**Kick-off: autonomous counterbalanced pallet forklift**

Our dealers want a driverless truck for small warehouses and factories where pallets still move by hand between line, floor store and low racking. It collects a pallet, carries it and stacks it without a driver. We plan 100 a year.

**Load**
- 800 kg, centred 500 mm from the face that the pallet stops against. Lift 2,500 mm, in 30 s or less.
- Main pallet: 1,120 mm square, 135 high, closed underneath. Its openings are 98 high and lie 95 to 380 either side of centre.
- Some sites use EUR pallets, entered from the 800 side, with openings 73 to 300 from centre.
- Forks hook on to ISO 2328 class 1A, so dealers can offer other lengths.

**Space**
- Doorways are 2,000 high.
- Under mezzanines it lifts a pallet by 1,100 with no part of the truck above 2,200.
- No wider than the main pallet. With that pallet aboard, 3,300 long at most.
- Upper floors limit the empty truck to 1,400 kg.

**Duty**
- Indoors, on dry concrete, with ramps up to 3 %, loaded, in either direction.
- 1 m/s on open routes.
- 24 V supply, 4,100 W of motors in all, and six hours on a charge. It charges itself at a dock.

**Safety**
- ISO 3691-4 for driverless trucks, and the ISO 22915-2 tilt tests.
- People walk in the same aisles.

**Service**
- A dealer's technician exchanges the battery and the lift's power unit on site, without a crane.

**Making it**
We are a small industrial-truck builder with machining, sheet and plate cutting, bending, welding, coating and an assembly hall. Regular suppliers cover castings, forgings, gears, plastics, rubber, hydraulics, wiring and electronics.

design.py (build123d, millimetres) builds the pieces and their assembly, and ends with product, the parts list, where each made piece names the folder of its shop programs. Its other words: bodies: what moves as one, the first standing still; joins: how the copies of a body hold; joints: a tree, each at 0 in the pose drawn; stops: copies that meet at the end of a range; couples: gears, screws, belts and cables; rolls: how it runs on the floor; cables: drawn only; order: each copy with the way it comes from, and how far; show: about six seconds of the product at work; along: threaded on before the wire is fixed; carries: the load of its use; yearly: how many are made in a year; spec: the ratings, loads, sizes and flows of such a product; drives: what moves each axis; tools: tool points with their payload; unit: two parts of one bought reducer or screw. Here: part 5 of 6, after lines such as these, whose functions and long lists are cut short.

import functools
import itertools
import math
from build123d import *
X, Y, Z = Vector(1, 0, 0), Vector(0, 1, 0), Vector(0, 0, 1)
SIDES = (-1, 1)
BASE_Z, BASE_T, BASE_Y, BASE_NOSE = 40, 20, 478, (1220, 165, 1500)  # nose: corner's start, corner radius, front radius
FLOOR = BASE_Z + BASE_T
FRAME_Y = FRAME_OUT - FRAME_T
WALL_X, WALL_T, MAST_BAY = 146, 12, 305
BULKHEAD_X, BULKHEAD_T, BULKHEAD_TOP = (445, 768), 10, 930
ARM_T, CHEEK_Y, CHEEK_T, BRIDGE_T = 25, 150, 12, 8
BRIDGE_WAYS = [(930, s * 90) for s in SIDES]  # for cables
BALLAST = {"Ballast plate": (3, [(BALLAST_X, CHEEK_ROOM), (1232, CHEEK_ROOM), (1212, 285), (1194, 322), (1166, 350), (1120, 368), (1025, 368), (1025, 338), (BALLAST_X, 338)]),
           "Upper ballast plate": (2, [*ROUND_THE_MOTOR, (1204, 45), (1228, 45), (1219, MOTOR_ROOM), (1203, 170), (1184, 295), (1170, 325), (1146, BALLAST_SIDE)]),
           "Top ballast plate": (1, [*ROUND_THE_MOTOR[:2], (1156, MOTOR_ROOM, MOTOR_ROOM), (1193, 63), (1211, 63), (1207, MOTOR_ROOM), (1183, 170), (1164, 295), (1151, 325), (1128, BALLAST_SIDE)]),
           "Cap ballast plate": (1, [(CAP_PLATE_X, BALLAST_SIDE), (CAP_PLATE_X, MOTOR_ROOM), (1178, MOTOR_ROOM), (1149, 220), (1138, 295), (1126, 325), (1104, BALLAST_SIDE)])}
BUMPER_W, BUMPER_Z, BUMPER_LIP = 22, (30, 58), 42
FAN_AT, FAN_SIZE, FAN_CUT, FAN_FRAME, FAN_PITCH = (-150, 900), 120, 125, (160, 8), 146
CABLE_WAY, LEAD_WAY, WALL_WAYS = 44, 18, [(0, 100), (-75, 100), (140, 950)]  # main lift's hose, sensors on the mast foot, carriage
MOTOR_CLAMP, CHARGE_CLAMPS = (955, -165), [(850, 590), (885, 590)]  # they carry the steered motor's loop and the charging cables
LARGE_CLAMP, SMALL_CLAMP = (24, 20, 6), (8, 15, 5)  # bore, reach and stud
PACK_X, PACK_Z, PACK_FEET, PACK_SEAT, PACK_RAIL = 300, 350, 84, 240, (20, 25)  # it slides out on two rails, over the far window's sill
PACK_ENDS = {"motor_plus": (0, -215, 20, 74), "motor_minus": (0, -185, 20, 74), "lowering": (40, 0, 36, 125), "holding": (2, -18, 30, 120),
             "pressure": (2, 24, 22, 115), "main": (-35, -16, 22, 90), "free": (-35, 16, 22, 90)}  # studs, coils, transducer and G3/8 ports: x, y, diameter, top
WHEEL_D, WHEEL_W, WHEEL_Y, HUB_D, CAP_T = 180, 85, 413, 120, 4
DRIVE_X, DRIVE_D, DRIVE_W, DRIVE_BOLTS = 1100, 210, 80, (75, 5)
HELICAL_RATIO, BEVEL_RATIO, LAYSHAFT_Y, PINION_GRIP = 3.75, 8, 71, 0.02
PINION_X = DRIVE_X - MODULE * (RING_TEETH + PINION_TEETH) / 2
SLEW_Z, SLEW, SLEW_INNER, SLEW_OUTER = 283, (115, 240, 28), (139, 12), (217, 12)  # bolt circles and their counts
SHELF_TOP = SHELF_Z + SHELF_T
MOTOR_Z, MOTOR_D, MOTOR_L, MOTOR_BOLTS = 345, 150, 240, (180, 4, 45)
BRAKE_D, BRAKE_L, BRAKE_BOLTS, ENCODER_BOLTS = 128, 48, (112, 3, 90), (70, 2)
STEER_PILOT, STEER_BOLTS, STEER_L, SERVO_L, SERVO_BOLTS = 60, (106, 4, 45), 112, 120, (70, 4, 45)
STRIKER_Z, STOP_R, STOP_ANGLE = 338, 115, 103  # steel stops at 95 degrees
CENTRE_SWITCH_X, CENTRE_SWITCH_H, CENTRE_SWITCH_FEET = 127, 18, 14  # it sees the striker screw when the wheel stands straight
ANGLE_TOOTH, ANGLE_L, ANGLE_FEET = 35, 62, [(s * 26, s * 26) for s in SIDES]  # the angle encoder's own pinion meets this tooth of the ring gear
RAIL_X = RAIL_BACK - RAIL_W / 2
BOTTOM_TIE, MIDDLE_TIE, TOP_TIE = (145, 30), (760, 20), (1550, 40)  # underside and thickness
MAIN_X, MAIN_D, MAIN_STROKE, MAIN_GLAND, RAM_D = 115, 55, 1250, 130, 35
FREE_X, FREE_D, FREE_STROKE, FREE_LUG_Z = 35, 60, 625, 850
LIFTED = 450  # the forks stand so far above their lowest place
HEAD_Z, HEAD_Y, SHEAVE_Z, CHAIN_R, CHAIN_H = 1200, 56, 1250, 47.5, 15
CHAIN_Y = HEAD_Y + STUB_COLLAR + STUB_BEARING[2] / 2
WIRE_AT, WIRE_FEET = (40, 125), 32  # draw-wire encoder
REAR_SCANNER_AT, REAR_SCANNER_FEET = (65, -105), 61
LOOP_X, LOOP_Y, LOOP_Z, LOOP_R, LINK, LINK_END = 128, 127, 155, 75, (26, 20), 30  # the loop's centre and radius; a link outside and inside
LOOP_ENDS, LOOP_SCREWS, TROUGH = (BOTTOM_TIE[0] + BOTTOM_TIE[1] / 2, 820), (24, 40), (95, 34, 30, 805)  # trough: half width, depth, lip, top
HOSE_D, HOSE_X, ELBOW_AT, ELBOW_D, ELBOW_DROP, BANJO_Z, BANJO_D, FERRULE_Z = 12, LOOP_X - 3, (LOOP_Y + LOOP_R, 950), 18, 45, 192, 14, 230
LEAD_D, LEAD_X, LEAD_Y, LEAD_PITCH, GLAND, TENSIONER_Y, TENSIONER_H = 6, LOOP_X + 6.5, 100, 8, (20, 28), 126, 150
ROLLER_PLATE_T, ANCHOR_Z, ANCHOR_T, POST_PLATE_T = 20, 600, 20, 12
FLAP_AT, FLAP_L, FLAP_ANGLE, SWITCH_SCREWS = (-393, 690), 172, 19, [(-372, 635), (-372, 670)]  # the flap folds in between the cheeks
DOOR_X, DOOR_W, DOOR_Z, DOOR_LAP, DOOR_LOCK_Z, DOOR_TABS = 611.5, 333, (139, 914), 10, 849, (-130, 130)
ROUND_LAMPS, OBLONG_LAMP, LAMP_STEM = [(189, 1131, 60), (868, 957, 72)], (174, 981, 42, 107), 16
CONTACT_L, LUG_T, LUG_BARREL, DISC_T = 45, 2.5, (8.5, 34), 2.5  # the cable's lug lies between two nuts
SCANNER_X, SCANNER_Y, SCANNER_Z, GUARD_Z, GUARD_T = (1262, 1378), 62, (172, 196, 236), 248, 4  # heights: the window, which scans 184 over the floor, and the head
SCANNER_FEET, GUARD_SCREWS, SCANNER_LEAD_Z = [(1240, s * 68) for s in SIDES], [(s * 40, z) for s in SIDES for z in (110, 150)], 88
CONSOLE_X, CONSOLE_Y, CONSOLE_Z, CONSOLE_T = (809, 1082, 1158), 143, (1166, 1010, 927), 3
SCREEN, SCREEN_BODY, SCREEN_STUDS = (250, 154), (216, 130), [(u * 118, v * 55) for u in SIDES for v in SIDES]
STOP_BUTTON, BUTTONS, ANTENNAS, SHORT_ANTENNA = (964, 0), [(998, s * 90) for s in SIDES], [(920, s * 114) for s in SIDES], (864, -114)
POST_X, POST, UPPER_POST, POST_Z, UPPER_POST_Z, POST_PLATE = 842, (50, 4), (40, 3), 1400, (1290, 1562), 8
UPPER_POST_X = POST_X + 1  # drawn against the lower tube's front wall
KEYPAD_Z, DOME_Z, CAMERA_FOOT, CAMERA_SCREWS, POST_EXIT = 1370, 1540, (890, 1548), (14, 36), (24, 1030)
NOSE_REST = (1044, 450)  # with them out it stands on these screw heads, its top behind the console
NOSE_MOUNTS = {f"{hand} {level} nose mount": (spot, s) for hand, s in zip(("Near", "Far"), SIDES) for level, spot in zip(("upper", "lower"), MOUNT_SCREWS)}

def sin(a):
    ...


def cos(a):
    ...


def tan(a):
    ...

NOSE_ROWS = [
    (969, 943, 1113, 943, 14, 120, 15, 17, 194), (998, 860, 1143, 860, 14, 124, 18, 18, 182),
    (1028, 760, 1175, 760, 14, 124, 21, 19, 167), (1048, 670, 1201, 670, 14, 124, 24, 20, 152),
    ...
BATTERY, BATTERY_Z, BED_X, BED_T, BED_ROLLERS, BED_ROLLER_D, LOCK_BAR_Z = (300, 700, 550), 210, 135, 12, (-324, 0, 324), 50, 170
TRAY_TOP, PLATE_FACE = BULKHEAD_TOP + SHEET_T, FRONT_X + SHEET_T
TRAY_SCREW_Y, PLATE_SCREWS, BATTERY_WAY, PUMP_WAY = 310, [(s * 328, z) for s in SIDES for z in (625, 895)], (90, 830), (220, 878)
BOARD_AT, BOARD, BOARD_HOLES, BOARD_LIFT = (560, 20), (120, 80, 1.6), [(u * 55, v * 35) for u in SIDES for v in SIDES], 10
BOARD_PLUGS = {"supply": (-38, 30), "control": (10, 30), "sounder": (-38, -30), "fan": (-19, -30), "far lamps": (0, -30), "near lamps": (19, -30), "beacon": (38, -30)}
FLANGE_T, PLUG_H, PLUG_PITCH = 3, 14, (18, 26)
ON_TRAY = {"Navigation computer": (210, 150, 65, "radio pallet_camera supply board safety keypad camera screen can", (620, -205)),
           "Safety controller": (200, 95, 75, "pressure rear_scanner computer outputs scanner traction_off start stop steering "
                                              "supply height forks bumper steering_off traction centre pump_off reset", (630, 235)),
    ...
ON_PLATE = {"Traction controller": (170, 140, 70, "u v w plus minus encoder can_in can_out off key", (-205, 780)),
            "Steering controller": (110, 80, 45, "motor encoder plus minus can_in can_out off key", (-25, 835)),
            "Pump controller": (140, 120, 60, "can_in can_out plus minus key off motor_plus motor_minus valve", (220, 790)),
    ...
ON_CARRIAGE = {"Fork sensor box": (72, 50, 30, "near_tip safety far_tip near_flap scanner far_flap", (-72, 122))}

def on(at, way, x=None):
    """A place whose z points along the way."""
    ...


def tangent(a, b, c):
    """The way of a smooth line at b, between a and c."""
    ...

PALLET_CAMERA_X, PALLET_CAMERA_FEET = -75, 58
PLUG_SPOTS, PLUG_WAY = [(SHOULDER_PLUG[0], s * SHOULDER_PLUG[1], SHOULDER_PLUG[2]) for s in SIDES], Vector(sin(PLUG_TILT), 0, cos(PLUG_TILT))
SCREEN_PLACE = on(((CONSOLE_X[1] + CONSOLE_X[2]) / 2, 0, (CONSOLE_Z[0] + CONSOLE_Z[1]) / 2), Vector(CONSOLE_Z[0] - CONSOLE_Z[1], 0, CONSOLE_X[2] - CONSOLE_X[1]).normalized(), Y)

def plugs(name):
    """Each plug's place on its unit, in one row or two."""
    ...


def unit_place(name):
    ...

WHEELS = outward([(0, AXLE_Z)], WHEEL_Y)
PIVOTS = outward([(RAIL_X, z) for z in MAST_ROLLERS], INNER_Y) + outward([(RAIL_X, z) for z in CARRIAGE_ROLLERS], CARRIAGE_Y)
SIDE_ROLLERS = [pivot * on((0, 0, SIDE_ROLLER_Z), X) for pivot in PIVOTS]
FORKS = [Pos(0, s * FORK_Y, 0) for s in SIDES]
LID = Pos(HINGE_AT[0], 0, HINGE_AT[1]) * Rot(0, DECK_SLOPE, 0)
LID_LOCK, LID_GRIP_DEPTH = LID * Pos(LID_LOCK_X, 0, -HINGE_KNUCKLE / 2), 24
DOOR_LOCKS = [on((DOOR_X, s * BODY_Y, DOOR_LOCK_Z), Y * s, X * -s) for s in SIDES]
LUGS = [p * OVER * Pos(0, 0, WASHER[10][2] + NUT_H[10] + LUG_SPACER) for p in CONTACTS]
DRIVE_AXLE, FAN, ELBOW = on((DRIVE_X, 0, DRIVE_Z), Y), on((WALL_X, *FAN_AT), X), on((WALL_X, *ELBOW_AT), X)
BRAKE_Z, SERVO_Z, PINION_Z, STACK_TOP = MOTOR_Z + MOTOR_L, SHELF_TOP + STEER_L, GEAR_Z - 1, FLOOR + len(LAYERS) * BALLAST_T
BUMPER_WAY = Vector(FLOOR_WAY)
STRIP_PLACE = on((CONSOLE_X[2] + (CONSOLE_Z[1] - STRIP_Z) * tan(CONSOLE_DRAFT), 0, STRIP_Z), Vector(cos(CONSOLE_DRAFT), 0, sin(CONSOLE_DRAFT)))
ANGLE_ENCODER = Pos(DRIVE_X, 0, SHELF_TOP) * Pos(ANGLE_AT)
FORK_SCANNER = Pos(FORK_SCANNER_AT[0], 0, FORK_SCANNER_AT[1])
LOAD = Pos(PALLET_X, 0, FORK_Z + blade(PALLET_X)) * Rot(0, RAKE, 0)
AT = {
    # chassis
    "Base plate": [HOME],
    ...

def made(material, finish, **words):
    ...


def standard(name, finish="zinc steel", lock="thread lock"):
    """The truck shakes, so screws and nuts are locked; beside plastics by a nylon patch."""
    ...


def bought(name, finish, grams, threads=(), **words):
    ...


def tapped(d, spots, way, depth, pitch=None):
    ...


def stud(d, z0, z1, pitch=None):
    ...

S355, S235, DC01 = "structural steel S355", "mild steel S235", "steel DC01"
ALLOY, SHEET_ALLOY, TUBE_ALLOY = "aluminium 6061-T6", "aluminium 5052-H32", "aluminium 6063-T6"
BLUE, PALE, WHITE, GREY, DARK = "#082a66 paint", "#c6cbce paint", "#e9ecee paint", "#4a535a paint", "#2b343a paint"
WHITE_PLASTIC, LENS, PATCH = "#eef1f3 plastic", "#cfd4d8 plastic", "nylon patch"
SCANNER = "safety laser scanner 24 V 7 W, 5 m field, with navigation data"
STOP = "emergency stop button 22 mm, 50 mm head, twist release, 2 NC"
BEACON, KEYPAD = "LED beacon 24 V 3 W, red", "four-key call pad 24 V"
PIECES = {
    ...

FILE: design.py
    "Front side lamp": bought("LED side lamp 72, 24 V 1 W", LENS, 60, stud(LAMP_STEM, 0, -18, 1)),
    "Oblong side lamp": bought("LED turn lamp 107 x 42, 24 V 1 W", LENS, 55, stud(LAMP_STEM, 0, -18, 1)),
    "Lamp nut": bought("serrated lamp fixing nut M16 x 1", "zinc steel", 5, tapped(LAMP_STEM, [(0, 0, 0)], Z, 4, 1)),
    "Safety scanner": bought(SCANNER, PALE, 1100, tapped(5, [(SCANNER_X[0], *p) for p in GUARD_SCREWS], X, 12)),
    "Scanner window": bought(SCANNER, "black plastic", 200),
    "Scanner screw": standard("ISO4762 M6x16"),
    "Scanner guard": made(S235, "#6c747b paint"),
    "Guard screw": standard("ISO7380 M5x12"),
    "Console": made("ABS", WHITE_PLASTIC),
    "Console mount": made("PA12", WHITE_PLASTIC),
    "Console washer": standard("ISO7089 M5"),
    "Console screw": standard("ISO7380 M5x20", lock=PATCH),
    "Touchscreen": bought("10 inch touchscreen 24 V 10 W", "#0b0f16 plastic", 800, [t | {"male": True} for t in tapped(4, [(*p, 0) for p in SCREEN_STUDS], -Z, 9)]),
    "Screen nut": standard("ISO4032 M4", lock=PATCH),
    "Status strip": bought("self-adhesive membrane key strip with status LEDs, 24 V", "#343c44 plastic", 45),
    "Emergency stop button": bought(STOP, LENS, 50, stud(22, 0, -40, 1.5)),
    "Emergency stop head": bought(STOP, "#b3161c plastic", 15),
    "Emergency stop nut": bought("button fixing nut M22 x 1.5", "black plastic", 3, tapped(22, [(0, 0, 0)], Z, 4, 1.5)),
    "Push button": bought("push button 16 mm, 24 V, 1 NO (start, reset)", "steel", 20, stud(16, 0, -30, 1)),
    "Push button nut": bought("serrated button fixing nut M16 x 1", "zinc steel", 5, tapped(16, [(0, 0, 0)], Z, 4, 1)),
    "Antenna": bought("WLAN rod antenna 143", "black plastic", 20, stud(6, 0, -11)),
    "Short antenna": bought("stub antenna 80 for the remote control", "black plastic", 20, stud(6, 0, -11)),
    "Antenna nut": standard("ISO4032 M6", lock=PATCH),
    "Post flange": made(SHEET_ALLOY, PALE),
    "Lower post": made(TUBE_ALLOY, PALE),
    "Post bolt": standard("ISO4762 M8x16"),
    "Upper post": made(TUBE_ALLOY, PALE),
    "Post rivet nut": bought("blind rivet nut M5, countersunk, sheet 2-4.5, knurled steel", "zinc steel", 2, tapped(5, [(0, 0, -5)], -Z, 6)),
    "Post screw": standard("ISO7380 M5x16"),
    "Post cap": made(SHEET_ALLOY, PALE, threads=tapped(16, [(0, 0, 0)], Z, POST_PLATE, 1.5)),
    "Camera bracket": made(SHEET_ALLOY, PALE),
    "Navigation camera": bought("3D obstacle camera 24 V 6 W on a swivel foot", "black plastic", 330),
    "Swivel foot screw": standard("ISO7380 M5x12"),
    "Beacon base": bought(BEACON, "black plastic", 90, stud(16, 0, -10, 1.5)),
    "Beacon lens": bought(BEACON, "#e0392c plastic", 60),
    "Dome antenna": bought("5G dome antenna 40", WHITE_PLASTIC, 40, stud(10, 0, -6, 1)),
    "Keypad housing": bought(KEYPAD, WHITE_PLASTIC, 130, stud(10, 0, -POST[1], 1)),
    "Keypad face": bought(KEYPAD, "black plastic", 20),
    "Mast wall grommet": bought("push-in grommet 44 x 12", "black rubber", 3, material="rubber EPDM"),
    "Bridge grommet": bought("push-in grommet 44 x 8", "black rubber", 2, material="rubber EPDM"),
    "Controller plate grommet": bought("push-in grommet 44 x 5", "black rubber", 2, material="rubber EPDM"),
    "Bulkhead grommet": bought("push-in grommet 44 x 10", "black rubber", 3, material="rubber EPDM"),
    "Floor grommet": bought("push-in grommet 18 x 1.5", "black rubber", 0.5, material="rubber EPDM"),
    "Post foot grommet": bought("push-in grommet 24 x 4", "black rubber", 0.8, material="rubber EPDM"),
    "Fork grommet": bought("push-in grommet 18 x 4", "black rubber", 0.6, material="rubber EPDM"),
    "Post grommet": bought("push-in grommet 9 x 3", "black rubber", 0.2, material="rubber EPDM"),
    "Large cable clamp": bought("rubber-lined clamp 24, stud M6 with thread lock", "zinc steel", 24, stud(6, 0, -7.5)),
    "Small cable clamp": bought("rubber-lined clamp 8, stud M5 with thread lock", "zinc steel", 12, stud(5, 0, -6.25)),
    "Pallet": bought("plastic pallet 1120 x 1120", "#d2a72c plastic", 18000, prop=True),
    "Carton": bought("carton 958 x 606 x 630", "#a5866b paint", 3000, prop=True),
}
for name, piece in PIECES.items():
    if "bought" not in piece:
        piece["folder"] = name.lower().replace(" ", "_").replace("-", "_")


# ================================================================ bodies, joins and joints
def every(*names):
    """Copies by name: "Pin" is all of them, "Pin-2" one, "Pin-2,3" several."""
    out = []
    for name in names:
        piece, _, numbers = name.rpartition("-")
        out += [f"{name}-{k + 1}" for k in range(len(AT[name]))] if name in AT else [f"{piece}-{k}" for k in numbers.split(",")]
    return out


def share(name, k):
    """The first (1) or second (2) half of a piece's copies: near and far, or on inner mast and carriage."""
    half = len(AT[name]) // 2
    return f"{name}-" + ",".join(str((k - 1) * half + i + 1) for i in range(half))


def joined(how, one, *others):
    return [[one, other, how] for other in every(*others)]


def hinge(name, parent, moves, place, **words):
    return {"name": name, "type": "hinge", "on": parent, "moves": moves, "at": list(place.position), "axis": list(Plane(place).z_dir), **words}


def slide(name, parent, moves, x, travel):
    return {"name": name, "type": "slide", "on": parent, "moves": moves, "at": [x, 0, ANCHOR_Z], "axis": [0, 0, 1], "range": travel}


PAIR = {1: "near", 2: "far"}
ROLLER_PARTS = ("Mast roller pivot", "Roller shims", "Cap shims", "Roller cap", "Roller cap screw")
BODIES = {
    "frame": every("Base plate"),
    "drive unit": every("Slewing bearing inner ring", "Ring gear", "Motor adapter", "Drive dowel", "Drive bolt", "Steering striker screw", "Traction gearbox", "Traction motor stator",
                        "Input bearing outer ring", "Traction motor screw", "Brake body", "Brake screw", "Traction encoder", "Encoder screw"),
    "drive wheel": every("Traction gearbox output", "Drive wheel centre", "Drive tyre", "Drive wheel screw"),
    "traction layshaft": every("Traction gearbox layshaft"),
    "traction rotor": every("Traction motor rotor", "Traction gearbox input", "Input bearing inner ring", "Input circlip", "Brake disc"),
    "steering pinion": every("Steering gearbox output", "Steering pinion", "Pinion washer", "Pinion screw"),
    "steering rotor": every("Steering motor rotor", "Steering gearbox input"),
    "angle encoder": every("Angle encoder pinion"),
    # the main cylinder tilts half a degree at most in its seats; barrel and rod are listed with what they stand on
    "inner mast": every("Inner rail", "Bottom tie", "Middle tie", "Top tie", *(share(name, 1) for name in ROLLER_PARTS),
                        "Carriage stop screw", "Main cylinder rod", "Main rod bolt", "Conical seat-2", "Spherical washer-2", "Float washer-2",
                        "Energy chain end-1", "Chain end screw-1,2", "Lead gland",
                        "Free lift cylinder barrel", "Free lift foot bolt", "Banjo hose end", "Banjo bolt", "Chain anchor-1,2", "Anchor nut-1,2", "Anchor lock nut-1,2"),
    "ram": every("Free lift cylinder rod", "Crosshead", "Roller stub", "Sheave bearing inner ring", "Stub circlip", "Pulley screw"),
    "cable pulley": every("Cable pulley"),
    "carriage": every("Fork bar", "Roller plate", "Anchor bar", "Carriage post", "Backrest hoop", "Backrest panel", "Backrest screw", *(share(name, 2) for name in ROLLER_PARTS),
                      "Chain anchor-3,4", "Anchor nut-3,4", "Anchor lock nut-3,4", "Fork arm", "Fork lock screw", "Stop saddle", "Heel strap", "Saddle screw",
                      "Stop cheek", "Stop cover", "Pallet switch", "Switch screw", "Fork tip sensor", "Tip sensor screw", "Tip socket", "Tip cover", "Tip cover screw",
                      "Lead potting", "Fork grommet", "Fork scanner shelf", "Fork scanner", "Fork scanner screw", "Pallet camera",
                      "Pallet camera screw", "Fork sensor box", "Sensor box screw", "Lead tensioner", "Pallet", "Carton"),
    "lid": every("Top lid", "Lid pull", "Hinge moving leaf", "Hinge screw", "Hinge backing plate", "Hinge nut", "Lid lock barrel", "Lid lock nut"),
    "lid lock": every("Lid lock cam"),
    **{f"roller {k}": [f"Mast roller-{k}"] for k in range(1, 9)},
    **{f"side roller {k}": [f"Side roller-{k}"] for k in range(1, 9)},
}
JOINTS = [
    hinge("steering", "frame", "drive unit", Pos(DRIVE_X, 0, SLEW_Z), range=[-90, 90]),
    hinge("traction", "drive unit", "drive wheel", DRIVE_AXLE),
    hinge("traction layshaft", "drive unit", "traction layshaft", Pos(DRIVE_X, LAYSHAFT_Y, DRIVE_D)),
    hinge("traction rotor", "drive unit", "traction rotor", Pos(DRIVE_X, 0, MOTOR_Z)),
    hinge("steering pinion", "frame", "steering pinion", Pos(PINION_X, 0, SHELF_TOP)),
    hinge("steering rotor", "frame", "steering rotor", Pos(PINION_X, 0, SERVO_Z)),
    hinge("angle encoder", "frame", "angle encoder", ANGLE_ENCODER),
    slide("main lift", "frame", "inner mast", MAIN_X, [0, MAIN_STROKE]),
    slide("free lift", "inner mast", "ram", FREE_X, [-LIFTED / 2, FREE_STROKE - LIFTED / 2]),
    slide("carriage", "inner mast", "carriage", RAIL_X, [-LIFTED, 2 * FREE_STROKE - LIFTED]),
    hinge("cable pulley", "ram", "cable pulley", on((FREE_X, LEAD_Y, SHEAVE_Z), Y)),
    hinge("lid", "frame", "lid", on(LID.position, -Y), range=[0, 85], after={"lid lock": 90}, holds_by=["Hinge fixed leaf-1", "Hinge moving leaf-1"]),
    hinge("lid lock", "lid", "lid lock", LID_LOCK, range=[0, 90], holds_by=["Lid lock barrel-1", "Lid lock cam-1"]),
    *(hinge(f"roller {k}", "inner mast" if k < 5 else "carriage", f"roller {k}", PIVOTS[k - 1] * Pos(0, 0, 15)) for k in range(1, 9)),
    *(hinge(f"side roller {k}", "inner mast" if k < 5 else "carriage", f"side roller {k}", SIDE_ROLLERS[k - 1]) for k in range(1, 9)),
]
JOINS = [  # steel is MAG welded, aluminium TIG welded, the doors' tabs and catches are spot welded
    *joined("weld", "Base plate-1", "Wheel arm", "Mast wall", "Bulkhead", "Bed rail", "Drive cheek", "Side frame", "Fender end", "Floor sheet", "Keel ballast plate"),
    *joined("weld", "Bulkhead-2", "Drive cheek", "Drive shelf", "Bridge"),
    *joined("weld", "Drive shelf-1", "Drive cheek"),  # in stitches that keep 45 from the slewing bearing's seat
    *joined("weld", "Outer rail-2", "Cable duct"),
    *joined("weld", "Mast wall-1", "Wall cover", "Chain trough"),
    *joined("weld", "Fork bar-1", "Fork scanner shelf"),
    *joined("weld", "Crosshead-1", "Roller stub"),
    *joined("weld", "Backrest hoop-1", "Backrest panel"),
    *joined("weld", "Lower post-1", "Post flange"),
    *joined("weld", "Upper post-1", "Post cap", "Camera bracket"),
    *joined("glue", "Nose cover-1", *NOSE_MOUNTS),
    *joined("glue", "Console-1", "Status strip", "Console mount"),
    *joined("glue", "Top lid-1", "Lid pull"),
    *joined("press", "Shoulder cover-1", "Blanking plug"),
    *joined("press", "Ring gear-1", "Drive dowel-1,2"),
    *joined("press", "Motor adapter-1", "Drive dowel-3"),
    *joined("press", "Floor sheet-1", "Floor grommet"),
    *joined("press", "Steering gearbox input-1", "Steering motor rotor"),  # the gearbox's own clamping hub
    *joined("press", "Traction motor rotor-1", "Traction gearbox input", "Brake disc"),  # both are keyed; the brake's hub is a push fit
    *joined("press", "Traction gearbox input-1", "Input bearing inner ring"),
    *joined("snap", "Input circlip-1", "Traction gearbox input"),
    *joined("press", "Mast wall-1", "Mast wall grommet"),
    *joined("press", "Upper post-1", "Post grommet"),
    *joined("press", "Lower post-1", "Post foot grommet"),
    *joined("press", "Bridge-1", "Bridge grommet"),
    *joined("press", "Controller plate-1", "Controller plate grommet"),
    *joined("press", "Rear hood-1", "Hood clinch nut"),
    *joined("crimp", "Lower post-1", "Post rivet nut-1,2"),
    *joined("crimp", "Upper post-1", "Post rivet nut-3,4"),
    *([f"{name}-1", f"Nose insert-{k}", "press"] for k, name in enumerate(NOSE_MOUNTS, 1)),  # knurled, and pressed in hot
    *joined("rests", "Battery-1", "Bed roller"),
    *joined("rests", "Pallet-1", "Fork arm"),
    *joined("rests", "Carton-1", "Pallet"),
]
for k, hand in PAIR.items():
    two = f"{2 * k - 1},{2 * k}"
    BODIES |= {f"{hand} load wheel": every(f"Wheel hub-{k}", f"Load tyre-{k}", f"Tyre band-{k}", f"Bearing spacer-{k}", f"Hub circlip-{k}", f"Hub cap-{k}", f"Cap set screw-{k}",
                                           f"Wheel bearing outer ring-{two}"),
               f"{hand} sheave": [f"Chain sheave-{k}", f"Sheave bearing outer ring-{k}"], f"{hand} flap": [f"Pallet flap-{k}"],
               f"{hand} door lock": [f"Door lock cam-{k}", f"Door lock knob-{k}"]}
    JOINTS += [hinge(f"{hand} load wheel", "frame", f"{hand} load wheel", on((WHEELS[k - 1] * Pos(0, 0, WHEEL_W / 2)).position, Y)),
               hinge(f"{hand} sheave", "ram", f"{hand} sheave", on((FREE_X, SIDES[k - 1] * CHAIN_Y, SHEAVE_Z), Y)),
               # with its lock open, the door lifts off its sill and comes away; it is listed with the frame
               hinge(f"{hand} door lock", "frame", f"{hand} door lock", DOOR_LOCKS[k - 1], range=[0, 90], holds_by=[f"Door lock barrel-{k}", f"Door lock cam-{k}"]),
               # the pallet pushes the flap in, and the switch's own spring brings it back
               hinge(f"{hand} flap", "carriage", f"{hand} flap", FORKS[k - 1] * on((FLAP_AT[0], 0, FLAP_AT[1]), -Y), range=[0, FLAP_ANGLE], holds_by=[f"Pallet switch-{k}", f"Pallet flap-{k}"])]
    JOINS += [*joined("weld", f"Side frame-{k}", "Mast wall", "Bulkhead", "Bridge", "Pack rail", f"Fender end-{k}"),
              *joined("weld", f"Bulkhead-{k}", f"Battery guide-{k}"),
              *joined("weld", f"Wheel arm-{k}", f"Stub axle-{k}", "Mast wall", f"Side frame-{k}"),
              *joined("weld", f"Fender-{k}", f"Fender end-{k}", f"Fender cheek-{k}"),
              *joined("weld", f"Outer rail-{k}", "Mast foot", "Outer tie", f"Mast lug-{two}"),
              *joined("weld", f"Inner rail-{k}", "Bottom tie", "Middle tie", "Top tie", f"Mast roller pivot-{two}"),
              *joined("weld", f"Roller plate-{k}", "Fork bar", "Anchor bar", f"Mast roller pivot-{2 * k + 3},{2 * k + 4}"),
              *joined("weld", f"Carriage post-{k}", "Fork bar"),
              *joined("glue", f"Fork arm-{k}", f"Lead potting-{k}"),
              *joined("weld", f"Stop saddle-{k}", f"Stop cheek-{two}", f"Heel strap-{two}"),
              *joined("weld", f"Stop cover-{k}", f"Stop cheek-{two}"),
              *joined("press", f"Stop saddle-{k}", f"Fork grommet-{k}"),
              *joined("press", f"Bulkhead-{k}", f"Bulkhead grommet-{k}"),
              *joined("press", f"Cable lug-{k}", f"Lug sleeve-{k}"),
              *joined("press", f"Lug spring washer-{k}", f"Terminal cap-{k}"),
              *joined("press", f"Mast lug-{2 * k}", f"Mast dowel-{k}"),
              *joined("weld", f"Battery door-{k}", f"Door tab-{two}", f"Door catch-{k}"),
              *joined("press", f"Wheel hub-{k}", f"Wheel bearing outer ring-{two}", f"Hub cap-{k}"),
              *joined("press", f"Wheel hub-{k}", f"Tyre band-{k}"),
              *joined("snap", f"Stub circlip-{k}", f"Roller stub-{k}"),
              *joined("snap", f"Hub circlip-{k}", f"Wheel hub-{k}"),
              *joined("snap", f"Axle circlip-{k}", f"Stub axle-{k}"),
              *joined("press", f"Chain sheave-{k}", f"Sheave bearing outer ring-{k}")]


# ================================================================ order of assembly
def first(*names):
    return {"put": every(*names)}


def put(way, *names, travel=3200):
    return {"put": [n for name in names for n in ([name] if name[0] == "@" else every(name))], "from": list(way), "travel": travel}


def led(path, *names):
    return {"put": put(Z, *names)["put"], "path": [list(move) for move in path]}


def drive(way, *names, travel=45):
    return put(way, *names, travel=travel)


def group(name, *steps):
    return {"group": name, "steps": list(steps)}


def sided(steps):
    return [step for k, s in zip(PAIR, SIDES) for step in steps(k, Y * s)]


def rollers(start):
    """The bare pivots are welded in and coated with their frame; it is measured, and shims, rollers and caps follow."""
    two = lambda k: (start + 2 * k - 1, start + 2 * k)
    fit = lambda n, out: [put(out, f"Roller shims-{n}", f"Cap shims-{n}"), put(out, f"Mast roller-{n}", f"Roller cap-{n}", f"Side roller-{n}"),
                          drive(out, f"Roller cap screw-{2 * n - 1},{2 * n}")]
    return [*sided(lambda k, out: [put(out, f"Mast roller pivot-{n}") for n in two(k)]), *sided(lambda k, out: [step for n in two(k) for step in fit(n, out)])]


def anchor_steps(k):
    return [group(f"anchor {k}", first(f"Chain anchor-{k}"), drive(-Z, f"Anchor lock nut-{k}", travel=60)), put(Z, f"@anchor {k}"), drive(-Z, f"Anchor nut-{k}", travel=25)]


def load_wheel_steps(k, out):
    rings = lambda n: (f"Wheel bearing inner ring-{n}", f"Wheel bearing outer ring-{n}")
    return [group(f"load wheel {k}", first(f"Wheel hub-{k}"), put(out, f"Tyre band-{k}", f"Load tyre-{k}"), put(out, *rings(2 * k - 1)), put(out, f"Bearing spacer-{k}"), put(out, *rings(2 * k)),
                  put(out, f"Hub circlip-{k}")),
            put(out, f"@load wheel {k}"), put(out, f"Axle circlip-{k}"), put(out, f"Hub cap-{k}"), drive(out, f"Cap set screw-{k}")]


def fork_steps(k, out):
    return [group(f"stop {k}", first(f"Stop saddle-{k}"), put(-Y, f"Heel strap-{2 * k - 1}"), put(Y, f"Heel strap-{2 * k}"), put(-X, share("Stop cheek", k)), put(Z, f"Stop cover-{k}"),
                  put(-X, f"Pallet switch-{k}", f"Pallet flap-{k}"), drive(Y, share("Switch screw", k)), drive(Z, f"Fork grommet-{k}")),
            group(f"tip sensor {k}", first(f"Fork tip sensor-{k}"), drive(Plane(LOAD).x_dir, f"Tip socket-{k}")),
            group(f"fork {k}", first(f"Fork arm-{k}"), first(f"Lead potting-{k}") | {"in_place": "poured"}, put(BLADE_WAY, f"@tip sensor {k}"),
                  drive(BLADE_WAY, share("Tip sensor screw", k)), put(BLADE_WAY, f"Tip cover-{k}"), drive(BLADE_WAY, share("Tip cover screw", k)),
                  put(Z, f"@stop {k}"), drive(-Y, share("Saddle screw", k))),
            put(out, f"@fork {k}"), drive(Z, f"Fork lock screw-{k}")]


def panel_steps(k, out):
    return [put(out, f"{PAIR[k].title()} side panel"), put(out, f"Corner trim-{k}"), drive(out, share("Panel screw", k), share("Trim screw", k)),
            put(out, f"Rear side lamp-{k}", f"Front side lamp-{k}", f"Oblong side lamp-{k}"), drive(-out, share("Lamp nut", k))]


def door_steps(k, out):
    return [group(f"door {k}", first(f"Battery door-{k}"), put(-out, share("Door tab", k), f"Door catch-{k}"), put(out, f"Door lock barrel-{k}"), drive(-out, f"Door lock nut-{k}")),
            led([Z * 30, out * 300], f"@door {k}"), drive(-out, f"Door lock cam-{k}"), put(out, f"Door lock knob-{k}")]


SCREEN_WAY, LID_WAY, BLADE_WAY = (Plane(place).z_dir for place in (SCREEN_PLACE, LID, LOAD))
# Each weldment is coated before anything is fitted to it. What stands on its own stud (crosshead, tensioner, fittings on the post) is set with thread lock.
ORDER = [
    # chassis weldment
    first("Base plate"), put(-Z, "Floor sheet", "Keel ballast plate"), put(Z, "Wheel arm"), *sided(lambda k, out: [put(out, f"Stub axle-{k}")]), put(Z, "Mast wall"), put(X, "Wall cover"), put(-X, "Chain trough"),
    put(Z, "Bed rail"), put(Z, "Bulkhead"), put(Z, "Battery guide"), put(Z, "Drive cheek"), put(Z, "Drive shelf"), put(Z, "Bridge"),
    *sided(lambda k, out: [put(out, f"Side frame-{k}"), put(out, f"Fender end-{k}"), put(out, f"Fender-{k}"), put(out, f"Fender cheek-{k}")]), put(Z, "Pack rail"),
    *sided(load_wheel_steps), put(-Z, "Anti-tip pad"), put(-Z, "Bumper edge"), drive(-Z, "Pad washer"), drive(-Z, "Pad screw", "Bumper screw"),
    put(-X, "Energy chain end-2", "Fan", "Hose elbow"), drive(-X, "Chain end screw-3,4", "Fan screw"), drive(X, "Elbow nut", "Mast wall grommet"),
    drive(-X, "Bulkhead grommet"), drive(Z, "Floor grommet"), *sided(lambda k, out: [drive(-out, f"Nose rest washer-{k}"), drive(-out, f"Nose rest screw-{k}")]),
    drive(Y, "Small cable clamp"),
    # power electrics
    group("controllers", first("Controller plate"), put(X, *ON_PLATE), drive(X, "Plate unit screw", "Controller plate grommet")),
    put(X, "@controllers"), drive(X, "Controller plate screw"), drive(Z, "Bridge grommet"),
    # steered drive
    put(-Z, "Slewing bearing outer ring", "Slewing bearing inner ring"), drive(-Z, "Slewing screw"), drive(Z, "Steering stop screw"),
    group("steering drive", first("Steering gearbox", "Steering gearbox output", "Steering gearbox input"), put(Z, "Steering motor stator", "Steering motor rotor", "Steering encoder"),
          drive(Z, "Steering motor screw"), put(-Z, "Steering pinion"), put(-Z, "Pinion washer"), drive(-Z, "Pinion screw")),
    led([Z * 100, X * 800], "@steering drive"), drive(Z, "Steering gearbox screw", travel=320),
    group("wheel drive", first("Traction gearbox", "Traction gearbox layshaft", "Traction gearbox output"), put(-Y, "Drive wheel centre", "Drive tyre"),
          drive(-Y, "Drive wheel screw"), group("ring gear", first("Ring gear"), put(-Z, "Drive dowel-1"), put(Z, "Drive dowel-2")), put(Z, "@ring gear")),
    group("adapter", first("Motor adapter"), put(-Z, "Drive dowel-3")),
    put(-Z, "@wheel drive"), led([Z * 60, X * 800], "@adapter"), drive(Z, "Drive bolt", travel=120), drive(X, "Steering striker screw"),
    put(X, "Centre switch"), drive(Z, "Centre switch screw"), led([Z * 100, X * 800], "Angle encoder", "Angle encoder pinion"), drive(Z, "Angle encoder screw", travel=320),
    # the pinion and its bearing are pressed on first, while the shaft's other end is bare and can stand on the anvil
    group("traction motor", first("Traction motor stator", "Traction motor rotor"), put(-Z, "Traction gearbox input"),
          put(-Z, "Input bearing inner ring", "Input bearing outer ring"), put(-Z, "Input circlip"), put(Z, "Brake body", "Brake disc"),
          drive(Z, "Brake screw", travel=70), put(Z, "Traction encoder"), drive(Z, "Encoder screw")),
    led([Z * 145, X * 800], "@traction motor"), drive(Z, "Traction motor screw", travel=360),
    # mast, on the bench
    group("mast",
          first("Mast foot"), put(Z, "Outer rail"), put(X, "Mast lug", "Outer tie", "Cable duct"), put(X, "Mast dowel"),
          put(Z, "Conical seat-1"), put(Z, "Spherical washer-1"), put(Z, "Main cylinder barrel", "Main cylinder rod"),
          group("foot bolt", first("Main cylinder foot bolt"), drive(Z, "Float washer-1", travel=60)), drive(-Z, "@foot bolt", travel=60),
          put(Z, "Spherical washer-2"), put(Z, "Conical seat-2"), put(Z, "Height encoder", "Rear scanner"),
          drive(Z, "Height encoder screw", "Rear scanner screw"),
          group("inner mast",
                first("Bottom tie"), put(-X, "Inner rail"), put(X, "Middle tie", "Top tie"), *rollers(0),
                drive(Z, "Lead gland"), put(X, "Energy chain end-1"), drive(X, "Chain end screw-1,2"),
                group("carriage",
                      first("Anchor bar"), *sided(lambda k, out: [put(out, f"Roller plate-{k}")]),
                      put(-X, "Fork bar"), put(X, "Carriage post"), put(-X, "Fork scanner shelf"), *rollers(4), *anchor_steps(3), *anchor_steps(4), put(Z, "Lead tensioner"),
                      put(Z, "Pallet camera", "Fork sensor box", "Fork scanner"), drive(Z, "Pallet camera screw", "Sensor box screw", "Fork scanner screw")),
                put(Z, "@carriage"), drive(Y, "Carriage stop screw-1,3", travel=70), drive(-Y, "Carriage stop screw-2,4", travel=70),
                group("free lift",
                      first("Free lift cylinder barrel", "Free lift cylinder rod"), *anchor_steps(1), *anchor_steps(2),
                      group("crosshead", first("Crosshead"), *sided(lambda k, out: [put(out, f"Roller stub-{k}")]),
                            *sided(lambda k, out: [group(f"sheave {k}", first(f"Chain sheave-{k}"), put(out, f"Sheave bearing inner ring-{k}", f"Sheave bearing outer ring-{k}")),
                                                   put(out, f"@sheave {k}"), put(out, f"Stub circlip-{k}")]),
                            group("pulley", first("Pulley screw"), put(-Y, "Cable pulley")), put(Y, "@pulley")),
                      put(Z, "@crosshead")),
                put(Z, "@free lift"), drive(-Z, "Free lift foot bolt"), drive(Y, "Banjo hose end"), drive(Y, "Banjo bolt")),
          put(Z, "@inner mast"), drive(Z, "Float washer-2"), drive(Z, "Main rod bolt", travel=80)),
    drive(-Z, "Large cable clamp"), put(-X, "@mast"), put(X, "Mast bolt"),
    group("backrest", first("Backrest hoop"), put(-X, "Backrest panel")), put(Z, "@backrest"), *sided(lambda k, out: [drive(out, share("Backrest screw", k))]),
    # ballast, battery and controls
    *(put(X, f"{name}-{2 * k + 1},{2 * k + 2}") for name, (count, _) in BALLAST.items() for k in range(count)),
    put(Z, "Ballast rod"), drive(Z, "Ballast washer"), drive(Z, "Ballast nut"),
    put(Z, "Bed roller"), put(-Y, "Battery"), *sided(lambda k, out: [led([Z * 60, out * 400], f"Battery lock bar-{k}"), drive(out, share("Lock bar screw", k))]),
    *sided(door_steps),
    group("tray", first("Electronics tray"), put(Z, *ON_TRAY, "Lid keeper", "Board standoff"), put(Z, "Output board"), drive(Z, "Tray unit screw", "Keeper screw", "Board screw")),
    put(Z, "@tray"), drive(Z, "Tray screw"),
    group("post", first("Post flange"), put(Z, "Lower post"), drive(-X, "Post rivet nut-1,2", "Post foot grommet")), put(Z, "@post"), drive(Z, "Post bolt"),
    # covers and sensors
    put(X, "Lower nose"), *sided(panel_steps), put(Y, "Hydraulic pack"), drive(Z, "Pack screw"), put(Y, "Service cover"), drive(Y, "Service cover screw"),
    group("charging plate", first("Charging plate"), put(-Y, "Charging contact"),
          *(drive(Y, name) for name in ("Contact washer", "Contact nut-1,2", "Lug spacer", "Cable lug", "Lug spring washer", "Contact nut-3,4", "Terminal cap")),
          drive(Z, "Lug sleeve")),
    led([Z * -18, Y * -300], "@charging plate"), drive(-Y, "Charging plate screw", "Contact screw"),
    group("scanner", first("Safety scanner", "Scanner window"), put(-X, "Scanner guard"), drive(-X, "Guard screw")), put(X, "@scanner"), put(Z, "Scanner screw"),
    *sided(lambda k, out: [put(out, share("Shoulder washer", k))]), put(Z, "Shoulder cover"), drive(PLUG_WAY, "Blanking plug"),
    *sided(lambda k, out: [drive(out, share("Clamp plate", k)), drive(out, share("Shoulder screw", k))]),
    group("console", first("Console"), put(-Z, "Console mount"), put(SCREEN_WAY, "Touchscreen"), drive(-SCREEN_WAY, "Screen nut", travel=25), put(X, "Status strip"),
          put(Z, "Emergency stop button", "Emergency stop head"), put(Z, "Push button", "Antenna", "Short antenna"), drive(-Z, "Emergency stop nut", "Push button nut", "Antenna nut")),
    put(Z, "@console"), drive(-X, "Console washer", travel=25), drive(-X, "Console screw", travel=25),
    group("post head", first("Upper post"), put(Z, "Post cap"), put(X, "Camera bracket"), put(Z, "Navigation camera"), drive(Y, "Swivel foot screw"),
          put(Z, "Beacon base", "Beacon lens"), put(-Y, "Dome antenna"), drive(Y, "Post grommet"), drive(X, "Post rivet nut-3,4")),
    put(Z, "@post head"), drive(X, "Post screw"), put(-Y, "Keypad housing", "Keypad face"),
    group("lid", first("Top lid"), put(LID_WAY, "Lid pull", "Lid lock barrel"), drive(-LID_WAY, "Lid lock nut"), drive(-LID_WAY, "Lid lock cam"),
          *(put(LID_WAY, f"Hinge fixed leaf-{k}", f"Hinge moving leaf-{k}") for k in PAIR), drive(LID_WAY, "Hinge screw"), drive(-LID_WAY, "Hinge backing plate"), drive(-LID_WAY, "Hinge nut")),
    group("hood", first("Rear hood"), put(-Z, "Hood clinch nut")), led([Z * 45, X * 60, Z * 900], "@hood"), drive(Z, "Hood screw"),
    led([Y * 42, X * 5, Z * 60, X * -30, Z * 900], "@lid"), drive(Z, "Hood hinge screw"),
    # the nose cover goes on last and comes off alone, for the brake, controllers and fuses; the drives come out after the upper ballast
    *(group(f"{name} with insert", first(name), put(Y * s, f"Nose insert-{k}")) for k, (name, (_, s)) in enumerate(NOSE_MOUNTS.items(), 1)),
    group("nose", first("Nose cover"), *(put(Y * -s, f"@{name} with insert", travel=150) for name, (_, s) in NOSE_MOUNTS.items())),
    led([Vector(8, 0, -20), X * 600], "@nose") | {"turn": {"at": [NOSE_REST[0], 0, NOSE_ROWS[0][1]], "axis": [0, -1, 0], "angle": 1.5}},
    *sided(lambda k, out: [drive(out, share("Nose screw", k))]),
    # forks and load
    *sided(fork_steps), put(-Plane(LOAD).x_dir, "Pallet"), put(Z, "Carton"),
]


# ================================================================ chains, hoses and cables
def over_the_crosshead(y):
    return [["ram", [FREE_X + CHAIN_R * cos(a), y, SHEAVE_Z + CHAIN_R * sin(a)], [-sin(a), 0, cos(a)]] for a in range(0, 181, 45)]


def chain(s):
    return {"d": CHAIN_H, "finish": "blackened steel", "through": [["inner mast", [FREE_X + CHAIN_R, s * CHAIN_Y, FREE_LUG_Z + 72], [0, 0, 1]], *over_the_crosshead(s * CHAIN_Y),
                                                                   ["carriage", [FREE_X - CHAIN_R, s * CHAIN_Y, ANCHOR_Z + 72], [0, 0, -1]]]}


def plug(name, lead):
    """Where a cable leaves a cased unit, and which way."""
    x, y, z = plugs(name)[lead]
    return (unit_place(name) * Pos(x, y, z + PLUG_H)).position, Plane(unit_place(name)).z_dir, "carriage" if name in ON_CARRIAGE else "frame"


def on_pack(name):
    x, y, _, top = PACK_ENDS[name]
    return (PACK_X + x, y, PACK_Z + top), Z


def output(name):
    return (BOARD_AT[0] + BOARD_PLUGS[name][0], BOARD_AT[1] + BOARD_PLUGS[name][1], TRAY_TOP + BOARD_LIFT + BOARD[2]), Z


def cable(d, start, *rest, finish="black rubber"):
    """From one end to the other, each (point, way out, body), by points (x, y, z, body); the body is the frame if left out."""
    *by, end = rest
    points = [Vector(start[0]), *(Vector(p[:3]) for p in by), Vector(end[0])]
    bodies = [(*start, "frame")[2], *((*p, "frame")[3] for p in by), (*end, "frame")[2]]
    ways = [start[1], *map(tangent, points, points[1:], points[2:]), -end[1]]
    return {"d": d, "finish": finish, "through": [[body, list(p), list(way)] for body, p, way in zip(bodies, points, ways)]}


def laid(d, start, *rest, r=None, finish="black rubber"):
    """Like cable, but in straight runs and round corners; a bare number is a corner straight out of the plug beside it, at that x, y or z."""
    *by, end = rest
    out_of = lambda of, level: (*(Vector(of[0]) + of[1] * (level * sum(of[1]) - of[1].dot(Vector(of[0])))), *of[2:])
    by = [p if isinstance(p, tuple) else out_of(end if k else start, p) for k, p in enumerate(by)]
    corners, r = [Vector(start[0]), *(Vector(p[:3]) for p in by), Vector(end[0])], r or 3.2 * d
    through = [((*start, "frame")[2], corners[0], start[1])]
    for corner, a, p, b in zip(by, corners, corners[1:], corners[2:]):
        into, on_to, body = (p - a).normalized(), (b - p).normalized(), (*corner, "frame")[3]
        half = into.get_angle(on_to) / 2
        through += [(body, p - into * r * tan(half), into),
                    *[(body, p + (on_to - into).normalized() * (r / cos(half) - r), (into + on_to).normalized()) for _ in range(half > 25)],
                    (body, p + on_to * r * tan(half), on_to)]
    through.append(((*end, "frame")[2], corners[-1], -end[1]))
    return {"d": d, "finish": finish, "through": [[body, list(p), list(way)] for body, p, way in through]}


def link(d, start, end, rise=45, **words):
    """A cable in an arch between two plugs that face the same way."""
    way = start[1]
    level = (max(way.dot(Vector(p[0])) for p in (start, end)) + rise) * sum(way)
    return laid(d, start, level, level, end, **words)


def up_the_bridge(s, seat, low, high):
    """Two corners, below and above one of the eight seats in a grommet."""
    (x, y), angle = BRIDGE_WAYS[1], 360 * seat / 8
    return [(x + 13 * cos(angle), s * y + 13 * sin(angle), z) for z in (low, high)]


def down_the_post(v):
    return [(POST_X, v, POST_EXIT[1]), (POST_X - 55, v, POST_EXIT[1]), (755, v - 50, POST_EXIT[1] + 10)]


def in_the_chain(d, x, r, top, end, finish="black rubber"):
    """Down the energy chain's fixed leg from a height, round its loop at a radius, and up to a height on the inner mast."""
    turn = [("inner mast", (x, LOOP_Y + r * cos(angle), LOOP_Z - r * sin(angle)), -Y * sin(angle) - Z * cos(angle)) for angle in range(0, 181, 45)]
    through = [("frame", (x, LOOP_Y + r, top), -Z), *turn, ("inner mast", (x, LOOP_Y - r, end), Z)]
    return {"d": d, "finish": finish, "through": [[body, list(p), list(way)] for body, p, way in through]}


def to_the_carriage(start, end, s):
    """From the tray through the energy chain, up the inner mast through its gland, over the pulley and through the tensioner; s: which of the two."""
    shift, (y, z), (low, high) = s * LEAD_PITCH / 2, WALL_WAYS[2], (level + LINK_END for level in LOOP_ENDS)
    r, track, clamp = LOOP_R - shift, LEAD_Y + shift, ANCHOR_Z + ANCHOR_T + TENSIONER_H
    climb = [(LEAD_X, LOOP_Y - r, low + 12), (LEAD_X, track, FERRULE_Z + 20), (FREE_X + CHAIN_R, track, FERRULE_Z + 100)]
    runs = [laid(LEAD_D, start, 1090 + shift, (280, y - shift, 1090), (200, y - shift, z), (LEAD_X, y - shift, z), high + 25, ((LEAD_X, LOOP_Y + r, high), Z))["through"][:-1],
            in_the_chain(LEAD_D, LEAD_X, r, high, low)["through"][:-1],
            laid(LEAD_D, ((LEAD_X, LOOP_Y - r, low), Z, "inner mast"), *((*p, "inner mast") for p in climb), ((FREE_X + CHAIN_R, track, sum(MIDDLE_TIE) + GLAND[1]), -Z, "inner mast"))["through"],
            over_the_crosshead(track),
            laid(LEAD_D, ((FREE_X - CHAIN_R, track, clamp), -Z, "carriage"), clamp - 36, Vector(end[0]).Z + 25, end)["through"]]
    return {"d": LEAD_D, "finish": "black rubber", "through": sum(runs, [])}


def phase(k):
    """One of the traction motor's three cores, from the clamp in a free loop to the steered motor."""
    bunch = Vector(1, -1, 0).normalized() * 6.4 * cos(90 - 120 * k) - Z * 6.4 * sin(90 - 120 * k)
    clamp = Vector(*MOTOR_CLAMP, BULKHEAD_TOP - BRIDGE_T - LARGE_CLAMP[1]) + bunch
    return laid(11, DRIVE("uvw"[k]), 915, tuple(clamp - (X + Y) * 45), tuple(clamp + (X + Y) * 130), tuple(Vector(1070, 75, 800) + bunch), 690,
                ((DRIVE_X - 87, 20 * (k - 1), MOTOR_Z + 225), Z, "drive unit"), finish=ORANGE)


RED, ORANGE, GREY_LEAD = "#b3161c rubber", "#d9731a rubber", "#6c747b rubber"
PC, SAFETY, OUTPUTS, RADIO, DC, SOUNDER, KEY = (functools.partial(plug, name) for name in ON_TRAY)
DRIVE, STEER, PUMP, CONTACTOR, FUSE, BRANCH, CHARGE, PLUS, MINUS, KEYS, PRECHARGE = (functools.partial(plug, name) for name in ON_PLATE)
BOX = functools.partial(plug, "Fork sensor box")
BATTERY_PLUS, BATTERY_MINUS = (((DOOR_X + 55, BATTERY_WAY[0] + s * 10, BATTERY_Z + BATTERY[2] + 36), Z) for s in SIDES)
CHARGE_PLUS, CHARGE_MINUS = (((lug * Pos(0, -LUG_BARREL[1], LUG_BARREL[0] / 2)).position, Z) for lug in LUGS)
PLUS_CLAMP, MINUS_CLAMP = ([(x, SMALL_CLAMP[1] - FRAME_Y, z + s * 40) for s in SIDES] for x, z in CHARGE_CLAMPS)
ENCODER_TOP, SERVO_TOP = BRAKE_Z + BRAKE_L + 34, SERVO_Z + SERVO_L + 30

# Rails; both poles are wired, every return ends on the minus busbar, and the frame carries no current
#   Power, 24 V: battery > 350 A plug > 250 A fuse > main contactor > plus busbar > traction (75 A, 170 A peak) and pump (115 A) controllers,
#     and on to both motors, in single cores of 35 mm2.
#   Steering, 24 V: plus busbar > 40 A fuse > steering controller (20 A, 50 A peak), in 6 mm2.
#   Charge, 24 V 60 A: contacts > charge contactor > 80 A fuse > 250 A fuse > battery, in 16 mm2; off the dock the contacts are dead.
#   Control, 24 V 8 A: 250 A fuse > 15 A fuse > main switch > DC converter > computer, safety controller, output module and output board, in 1.5 mm2.
#   Key, 24 V 1 A: main switch > key fuses > the logic supply of each of the three controllers, which stay on the CAN line when the contactor is open.
#   Precharge, 24 V 2.6 A falling: key fuses > precharge relay and its 10 ohm > plus busbar. The main contactor closes only when all three
#     controllers report 90 % of the battery's voltage, after about half a second; a trip of the contactor opens the relay too.
# Loads; sensors are fed by their own cables
#   Traction and steering motors and their encoders: their controllers. Pump motor and proportional lowering valve: pump controller.
#   Brake, main contactor, precharge relay, holding valve and charge contactor: safety output module. It switches both poles of each coil, reads
#     both back and quenches at 50 V; it also reads the main contactor's mirror contact.
#   Safe torque off of traction and steering, and the pump controller's enable: the safety controller's own outputs.
#   Stop button, push buttons, bumper edge, the three scanners, traction, angle and height encoders, centre switch, pressure transducer, flaps and
#     tip sensors: safety controller. A scanner's stop drops torque, brake and valve; stop button and bumper drop the contactor too.
#     Speed and the angle encoder on the ring gear choose the scanners' fields, and over 840 kg lifting is cut.
#   Forks first the truck creeps at 0.3 m/s, and no field is muted: below 50 of lift the fork scanner looks along the forks, 145 to 195 over the
#     floor, and above 100 (200 with a pallet) the rear scanner looks under them. In between it lifts and lowers standing; it leaves a pallet nose first.
#   The computer adds the sag of mast and forks, from a table over pressure and height, to the height that it lifts to.
#   Lamps, beacon, sounder and fan: the output board's five switches, set by the computer.
#   Cameras, screen, key strip, keypad and radio: computer. The three controllers and the battery's protection: its CAN line.
# The fan blows filtered air in at the mast wall, over tray and controller plate; it can leave only past the motors, by the drive wheel.
CABLES = [
    *(chain(s) for s in SIDES),
    cable(1, ((WIRE_AT[0] - 34, WIRE_AT[1], FLOOR + 72), Z), ((WIRE_AT[0] - 34, WIRE_AT[1], ANCHOR_Z), -Z, "carriage"), finish="steel"),
    # DN6 thermoplastic hoses, 250 bar: one to the main lift, which leaves the cylinder free to tilt, and two to the free lift
    laid(HOSE_D, on_pack("main"), 490, (186, -16, 490), 186, ((MAIN_X + MAIN_D / 2, *WALL_WAYS[0]), X)),
    laid(HOSE_D, on_pack("free"), 560, (265, ELBOW_AT[0], 800), 265, ((WALL_X + WALL_T + 22, *ELBOW_AT), X), r=LOOP_R),
    in_the_chain(HOSE_D, HOSE_X, LOOP_R, ELBOW_AT[1] - ELBOW_DROP, FERRULE_Z),
    in_the_chain(LINK[0], LOOP_X, LOOP_R, *LOOP_ENDS[::-1], "black plastic"),  # the energy chain itself
    # power
    laid(11, BATTERY_PLUS, BATTERY_WAY[1] + 4, (890, BATTERY_WAY[0] - 10, BATTERY_WAY[1] + 4), 890, FUSE("battery"), finish=RED),
    laid(11, BATTERY_MINUS, BATTERY_WAY[1] + 4, (895, BATTERY_WAY[0] + 10, BATTERY_WAY[1] + 4), (895, 130, 735), 895, MINUS("battery")),
    link(11, FUSE("contactor"), CONTACTOR("in"), 38, finish=RED), link(11, CONTACTOR("out"), PLUS("contactor"), 42, finish=RED),
    link(11, PLUS("traction"), DRIVE("plus"), 75, finish=RED), link(11, MINUS("traction"), DRIVE("minus"), 60),
    link(11, PLUS("pump"), PUMP("plus"), 52, finish=RED), link(11, MINUS("pump"), PUMP("minus"), 66),
    link(7, PLUS("steering"), BRANCH("busbar"), 85, finish=RED), link(7, BRANCH("steering"), STEER("plus"), 40, finish=RED), link(7, MINUS("steering"), STEER("minus"), 70),
    link(8, FUSE("branch"), BRANCH("battery"), 35, finish=RED), link(8, BRANCH("charge"), CHARGE("fuse"), 35, finish=RED),
    *(laid(11, PUMP(lead), 895, (895, PUMP_WAY[0] + v, PUMP_WAY[1]), (PACK_X, PUMP_WAY[0] + v, PUMP_WAY[1]), 620 - v, on_pack(lead), finish=finish)
      for lead, v, finish in (("motor_plus", -12, RED), ("motor_minus", 1, "black rubber"))),
    laid(5, PUMP("valve"), 880, (880, PUMP_WAY[0] + 13, PUMP_WAY[1]), (340, PUMP_WAY[0] + 13, PUMP_WAY[1]), 600, on_pack("lowering")),
    laid(8, CHARGE_PLUS, 360, *PLUS_CLAMP, (890, -325, 665), 890, CHARGE("contact"), finish=RED),
    laid(8, CHARGE_MINUS, 360, *MINUS_CLAMP, (885, 140, 630), 885, MINUS("charge")),
    laid(6, BRANCH("control"), 900, *up_the_bridge(-1, 4, 840, 1060), (720, -70, 1060), 1060, KEY("in"), finish=RED),
    link(6, KEY("out"), DC("plus"), finish=RED),
    laid(6, KEY("out"), 1066, (720, -50, 1066), *up_the_bridge(-1, 6, 800, 1066)[::-1], 905, KEYS("switch"), finish=RED),
    *(link(4, KEYS(lead), unit("key"), rise, finish=RED) for lead, unit, rise in (("traction", DRIVE, 18), ("steering", STEER, 18), ("pump", PUMP, 22))),
    link(4, KEYS("precharge"), PRECHARGE("in"), 16, finish=RED), link(4, PRECHARGE("out"), PLUS("precharge"), 30, finish=RED),
    laid(6, MINUS("control"), 955, *up_the_bridge(-1, 3, 860, 1075), (720, -60, 1075), 1075, DC("minus")),
    # drives
    *(phase(k) for k in range(3)),
    cable(5, DRIVE("encoder"), (980, -140, 820), (1090, -20, 790), ((DRIVE_X, -8, ENCODER_TOP), Z, "drive unit"), finish=GREY_LEAD),
    laid(7, STEER("motor"), 870, (870, -75, 680), 590, ((PINION_X - 37, 0, SERVO_Z + 110), Z), finish=ORANGE),
    laid(5, STEER("encoder"), 965, 650, ((PINION_X, 0, SERVO_TOP), Z), finish=GREY_LEAD),
    laid(6, DRIVE("can_in"), 900, *up_the_bridge(-1, 5, 850, 1050), 1050, PC("can"), finish=GREY_LEAD),
    link(6, DRIVE("can_out"), STEER("can_in"), 22, finish=GREY_LEAD), link(6, STEER("can_out"), PUMP("can_in"), 50, finish=GREY_LEAD),
    laid(5, ((DOOR_X + 55, 180, BATTERY_Z + BATTERY[2] + 20), Z), 818, (740, BATTERY_WAY[0], 818), (878, BATTERY_WAY[0], 818), 878, PUMP("can_out"), finish=GREY_LEAD),
    # safety outputs
    link(6, DC("outputs"), OUTPUTS("supply")), link(6, SAFETY("outputs"), OUTPUTS("control"), 22, finish=GREY_LEAD),
    laid(5, ((DRIVE_X - 42, 25, BRAKE_Z + BRAKE_L), Z, "drive unit"), 700, (1100, 110, 780), (1020, 160, 840), *up_the_bridge(1, 1, 860, 1035), 1035, OUTPUTS("brake")),
    laid(5, CONTACTOR("coil"), 920, *up_the_bridge(1, 3, 860, 1030), 1030, OUTPUTS("contactor")),
    laid(4, PRECHARGE("coil"), 935, *up_the_bridge(1, 7, 860, 1040), 1040, OUTPUTS("precharge")),
    laid(4, CHARGE("coil"), 895, *up_the_bridge(-1, 2, 830, 1028), (880, 60, 1028), 1028, OUTPUTS("charge")),
    laid(5, on_pack("holding"), 540, (285, -18, 620), (285, 40, 1035), 1035, OUTPUTS("valve")),
    laid(5, DRIVE("off"), 895, *up_the_bridge(-1, 1, 840, 1055), (890, 65, 1055), 1055, SAFETY("traction_off")),
    laid(5, STEER("off"), 915, *up_the_bridge(1, 4, 875, 1080), 1080, SAFETY("steering_off")),
    laid(5, PUMP("off"), 915, *up_the_bridge(1, 2, 870, 1062), 1062, SAFETY("pump_off")),
    # safety inputs
    laid(5, ((DRIVE_X, 8, ENCODER_TOP), Z, "drive unit"), 760, (1060, 120, 830), *up_the_bridge(1, 0, 870, 1074), 1074, SAFETY("traction"), finish=GREY_LEAD),
    laid(5, ((ANGLE_ENCODER * Pos(0, 0, ANGLE_L)).position, Z), 750, *up_the_bridge(1, 5, 860, 1044), 1044, SAFETY("steering"), finish=GREY_LEAD),
    laid(4, ((DRIVE_X + CENTRE_SWITCH_X, 20, STRIKER_Z), Y), 35, (1222, 35, 560), (1195, 45, 680), (1145, 105, 780), (1050, 170, 810), *up_the_bridge(1, 6, 850, 1068), 1068, SAFETY("centre")),
    laid(6, ((SCANNER_X[0] - 14, 0, SCANNER_LEAD_Z), -X), 1228, (1228, -135, SCANNER_LEAD_Z), (1228, -135, 344), (1228, -35, 344), (1222, -35, 560), (1195, -45, 680),
         (1150, -100, 740), *up_the_bridge(-1, 0, 850, 1062), (900, 70, 1062), 1062, SAFETY("scanner"), finish=GREY_LEAD),
    laid(6, ((REAR_SCANNER_AT[0] + 65, WALL_WAYS[1][0] - 8, 90), X), 185, (185, -250, 500), (185, -250, 1045), 1045, SAFETY("rear_scanner"), finish=GREY_LEAD),
    laid(5, ((WIRE_AT[0] + 20, WIRE_AT[1] - 22, 85), -Y), 70, (60, -25, 66), (138, -42, 66), (138, WALL_WAYS[1][0] + 10, 108), (185, WALL_WAYS[1][0] + 10, 108), (170, -100, 330),
         (170, 250, 700), (200, 250, 1050), 1050, SAFETY("height"), finish=GREY_LEAD),
    laid(5, on_pack("pressure"), 540, (288, 60, 620), (288, 100, 1052), 1052, SAFETY("pressure"), finish=GREY_LEAD),
    laid(4, ((BUMPER_WAY.X, BASE_Y - BUMPER_LIP, 34), -Y), BUMPER_WAY.Y, (BUMPER_WAY.X, BUMPER_WAY.Y, 100), (425, 350, 250), (425, 350, 1045), 1045, SAFETY("bumper")),
    laid(5, ((*STOP_BUTTON, CONSOLE_Z[0] - 40), -Z), 1085, (880, 70, 1085), 1085, SAFETY("stop")),
    laid(4, ((*BUTTONS[0], CONSOLE_Z[0] - 30), -Z), 1050, (885, 62, 1049), 1049, SAFETY("start")),
    laid(4, ((*BUTTONS[1], CONSOLE_Z[0] - 30), -Z), 1056, 1056, SAFETY("reset")),
    to_the_carriage(SAFETY("forks"), BOX("safety"), 1),
    laid(5, ((FORK_SCANNER * Pos(54, 40, 40)).position, Z, "carriage"), 660, 685, BOX("scanner"), finish=GREY_LEAD),
    # controls
    link(6, DC("computer"), PC("supply"), 70), link(6, DC("safety"), SAFETY("supply"), 35), link(6, DC("board"), output("supply"), 35),
    link(6, PC("board"), output("control"), 25, finish=GREY_LEAD), link(6, SAFETY("computer"), PC("safety"), 70, finish=GREY_LEAD),
    link(6, RADIO("computer"), PC("radio"), 25, finish=GREY_LEAD), link(4, SOUNDER("board"), output("sounder"), 20),
    laid(3, ((WALL_X + 30, FAN_AT[0], FAN_AT[1] + FAN_SIZE / 2), Z), 1008, 1008, output("fan")),
    to_the_carriage(PC("pallet_camera"), ((PALLET_CAMERA_X, 30, ANCHOR_Z + ANCHOR_T + 66), Z, "carriage"), -1),
    cable(6, ((SCREEN_PLACE * Pos(-60, 45, -22)).position, -SCREEN_WAY), (1010, -60, 1095), (900, -70, 1085), (700, -190, 1075), PC("screen"), finish=GREY_LEAD),
    cable(3, ((STRIP_PLACE * Pos(0, 20, 0)).position, -X), (1135, 0, 996), ((SCREEN_PLACE * Pos(0, -65, -14)).position, -Plane(SCREEN_PLACE).y_dir)),
    *(laid(3, ((*p, CONSOLE_Z[0] - 11), -Z), 1098, (650, p[1], 1100), 1098, RADIO(lead)) for lead, p in zip(("near", "far", "remote"), [*ANTENNAS, SHORT_ANTENNA])),
    # post
    laid(4, ((POST_X, -2, UPPER_POST_Z[1] - 2), -Z), *down_the_post(-2), 1020, output("beacon")),
    laid(5, ((CAMERA_FOOT[0], 14, CAMERA_FOOT[1] + 12), Y), 42, (UPPER_POST_X, 42, DOME_Z - 20), (UPPER_POST_X, 2, DOME_Z - 20), *down_the_post(3), 1045, PC("camera"), finish=GREY_LEAD),
    laid(3, ((UPPER_POST_X, -14, DOME_Z), Y), 7, *down_the_post(7), 1040, RADIO("dome")),
    laid(3, ((POST_X, POST[1] - POST[0] / 2, KEYPAD_Z), Y), -7, *down_the_post(-7), 1040, PC("keypad")),
]
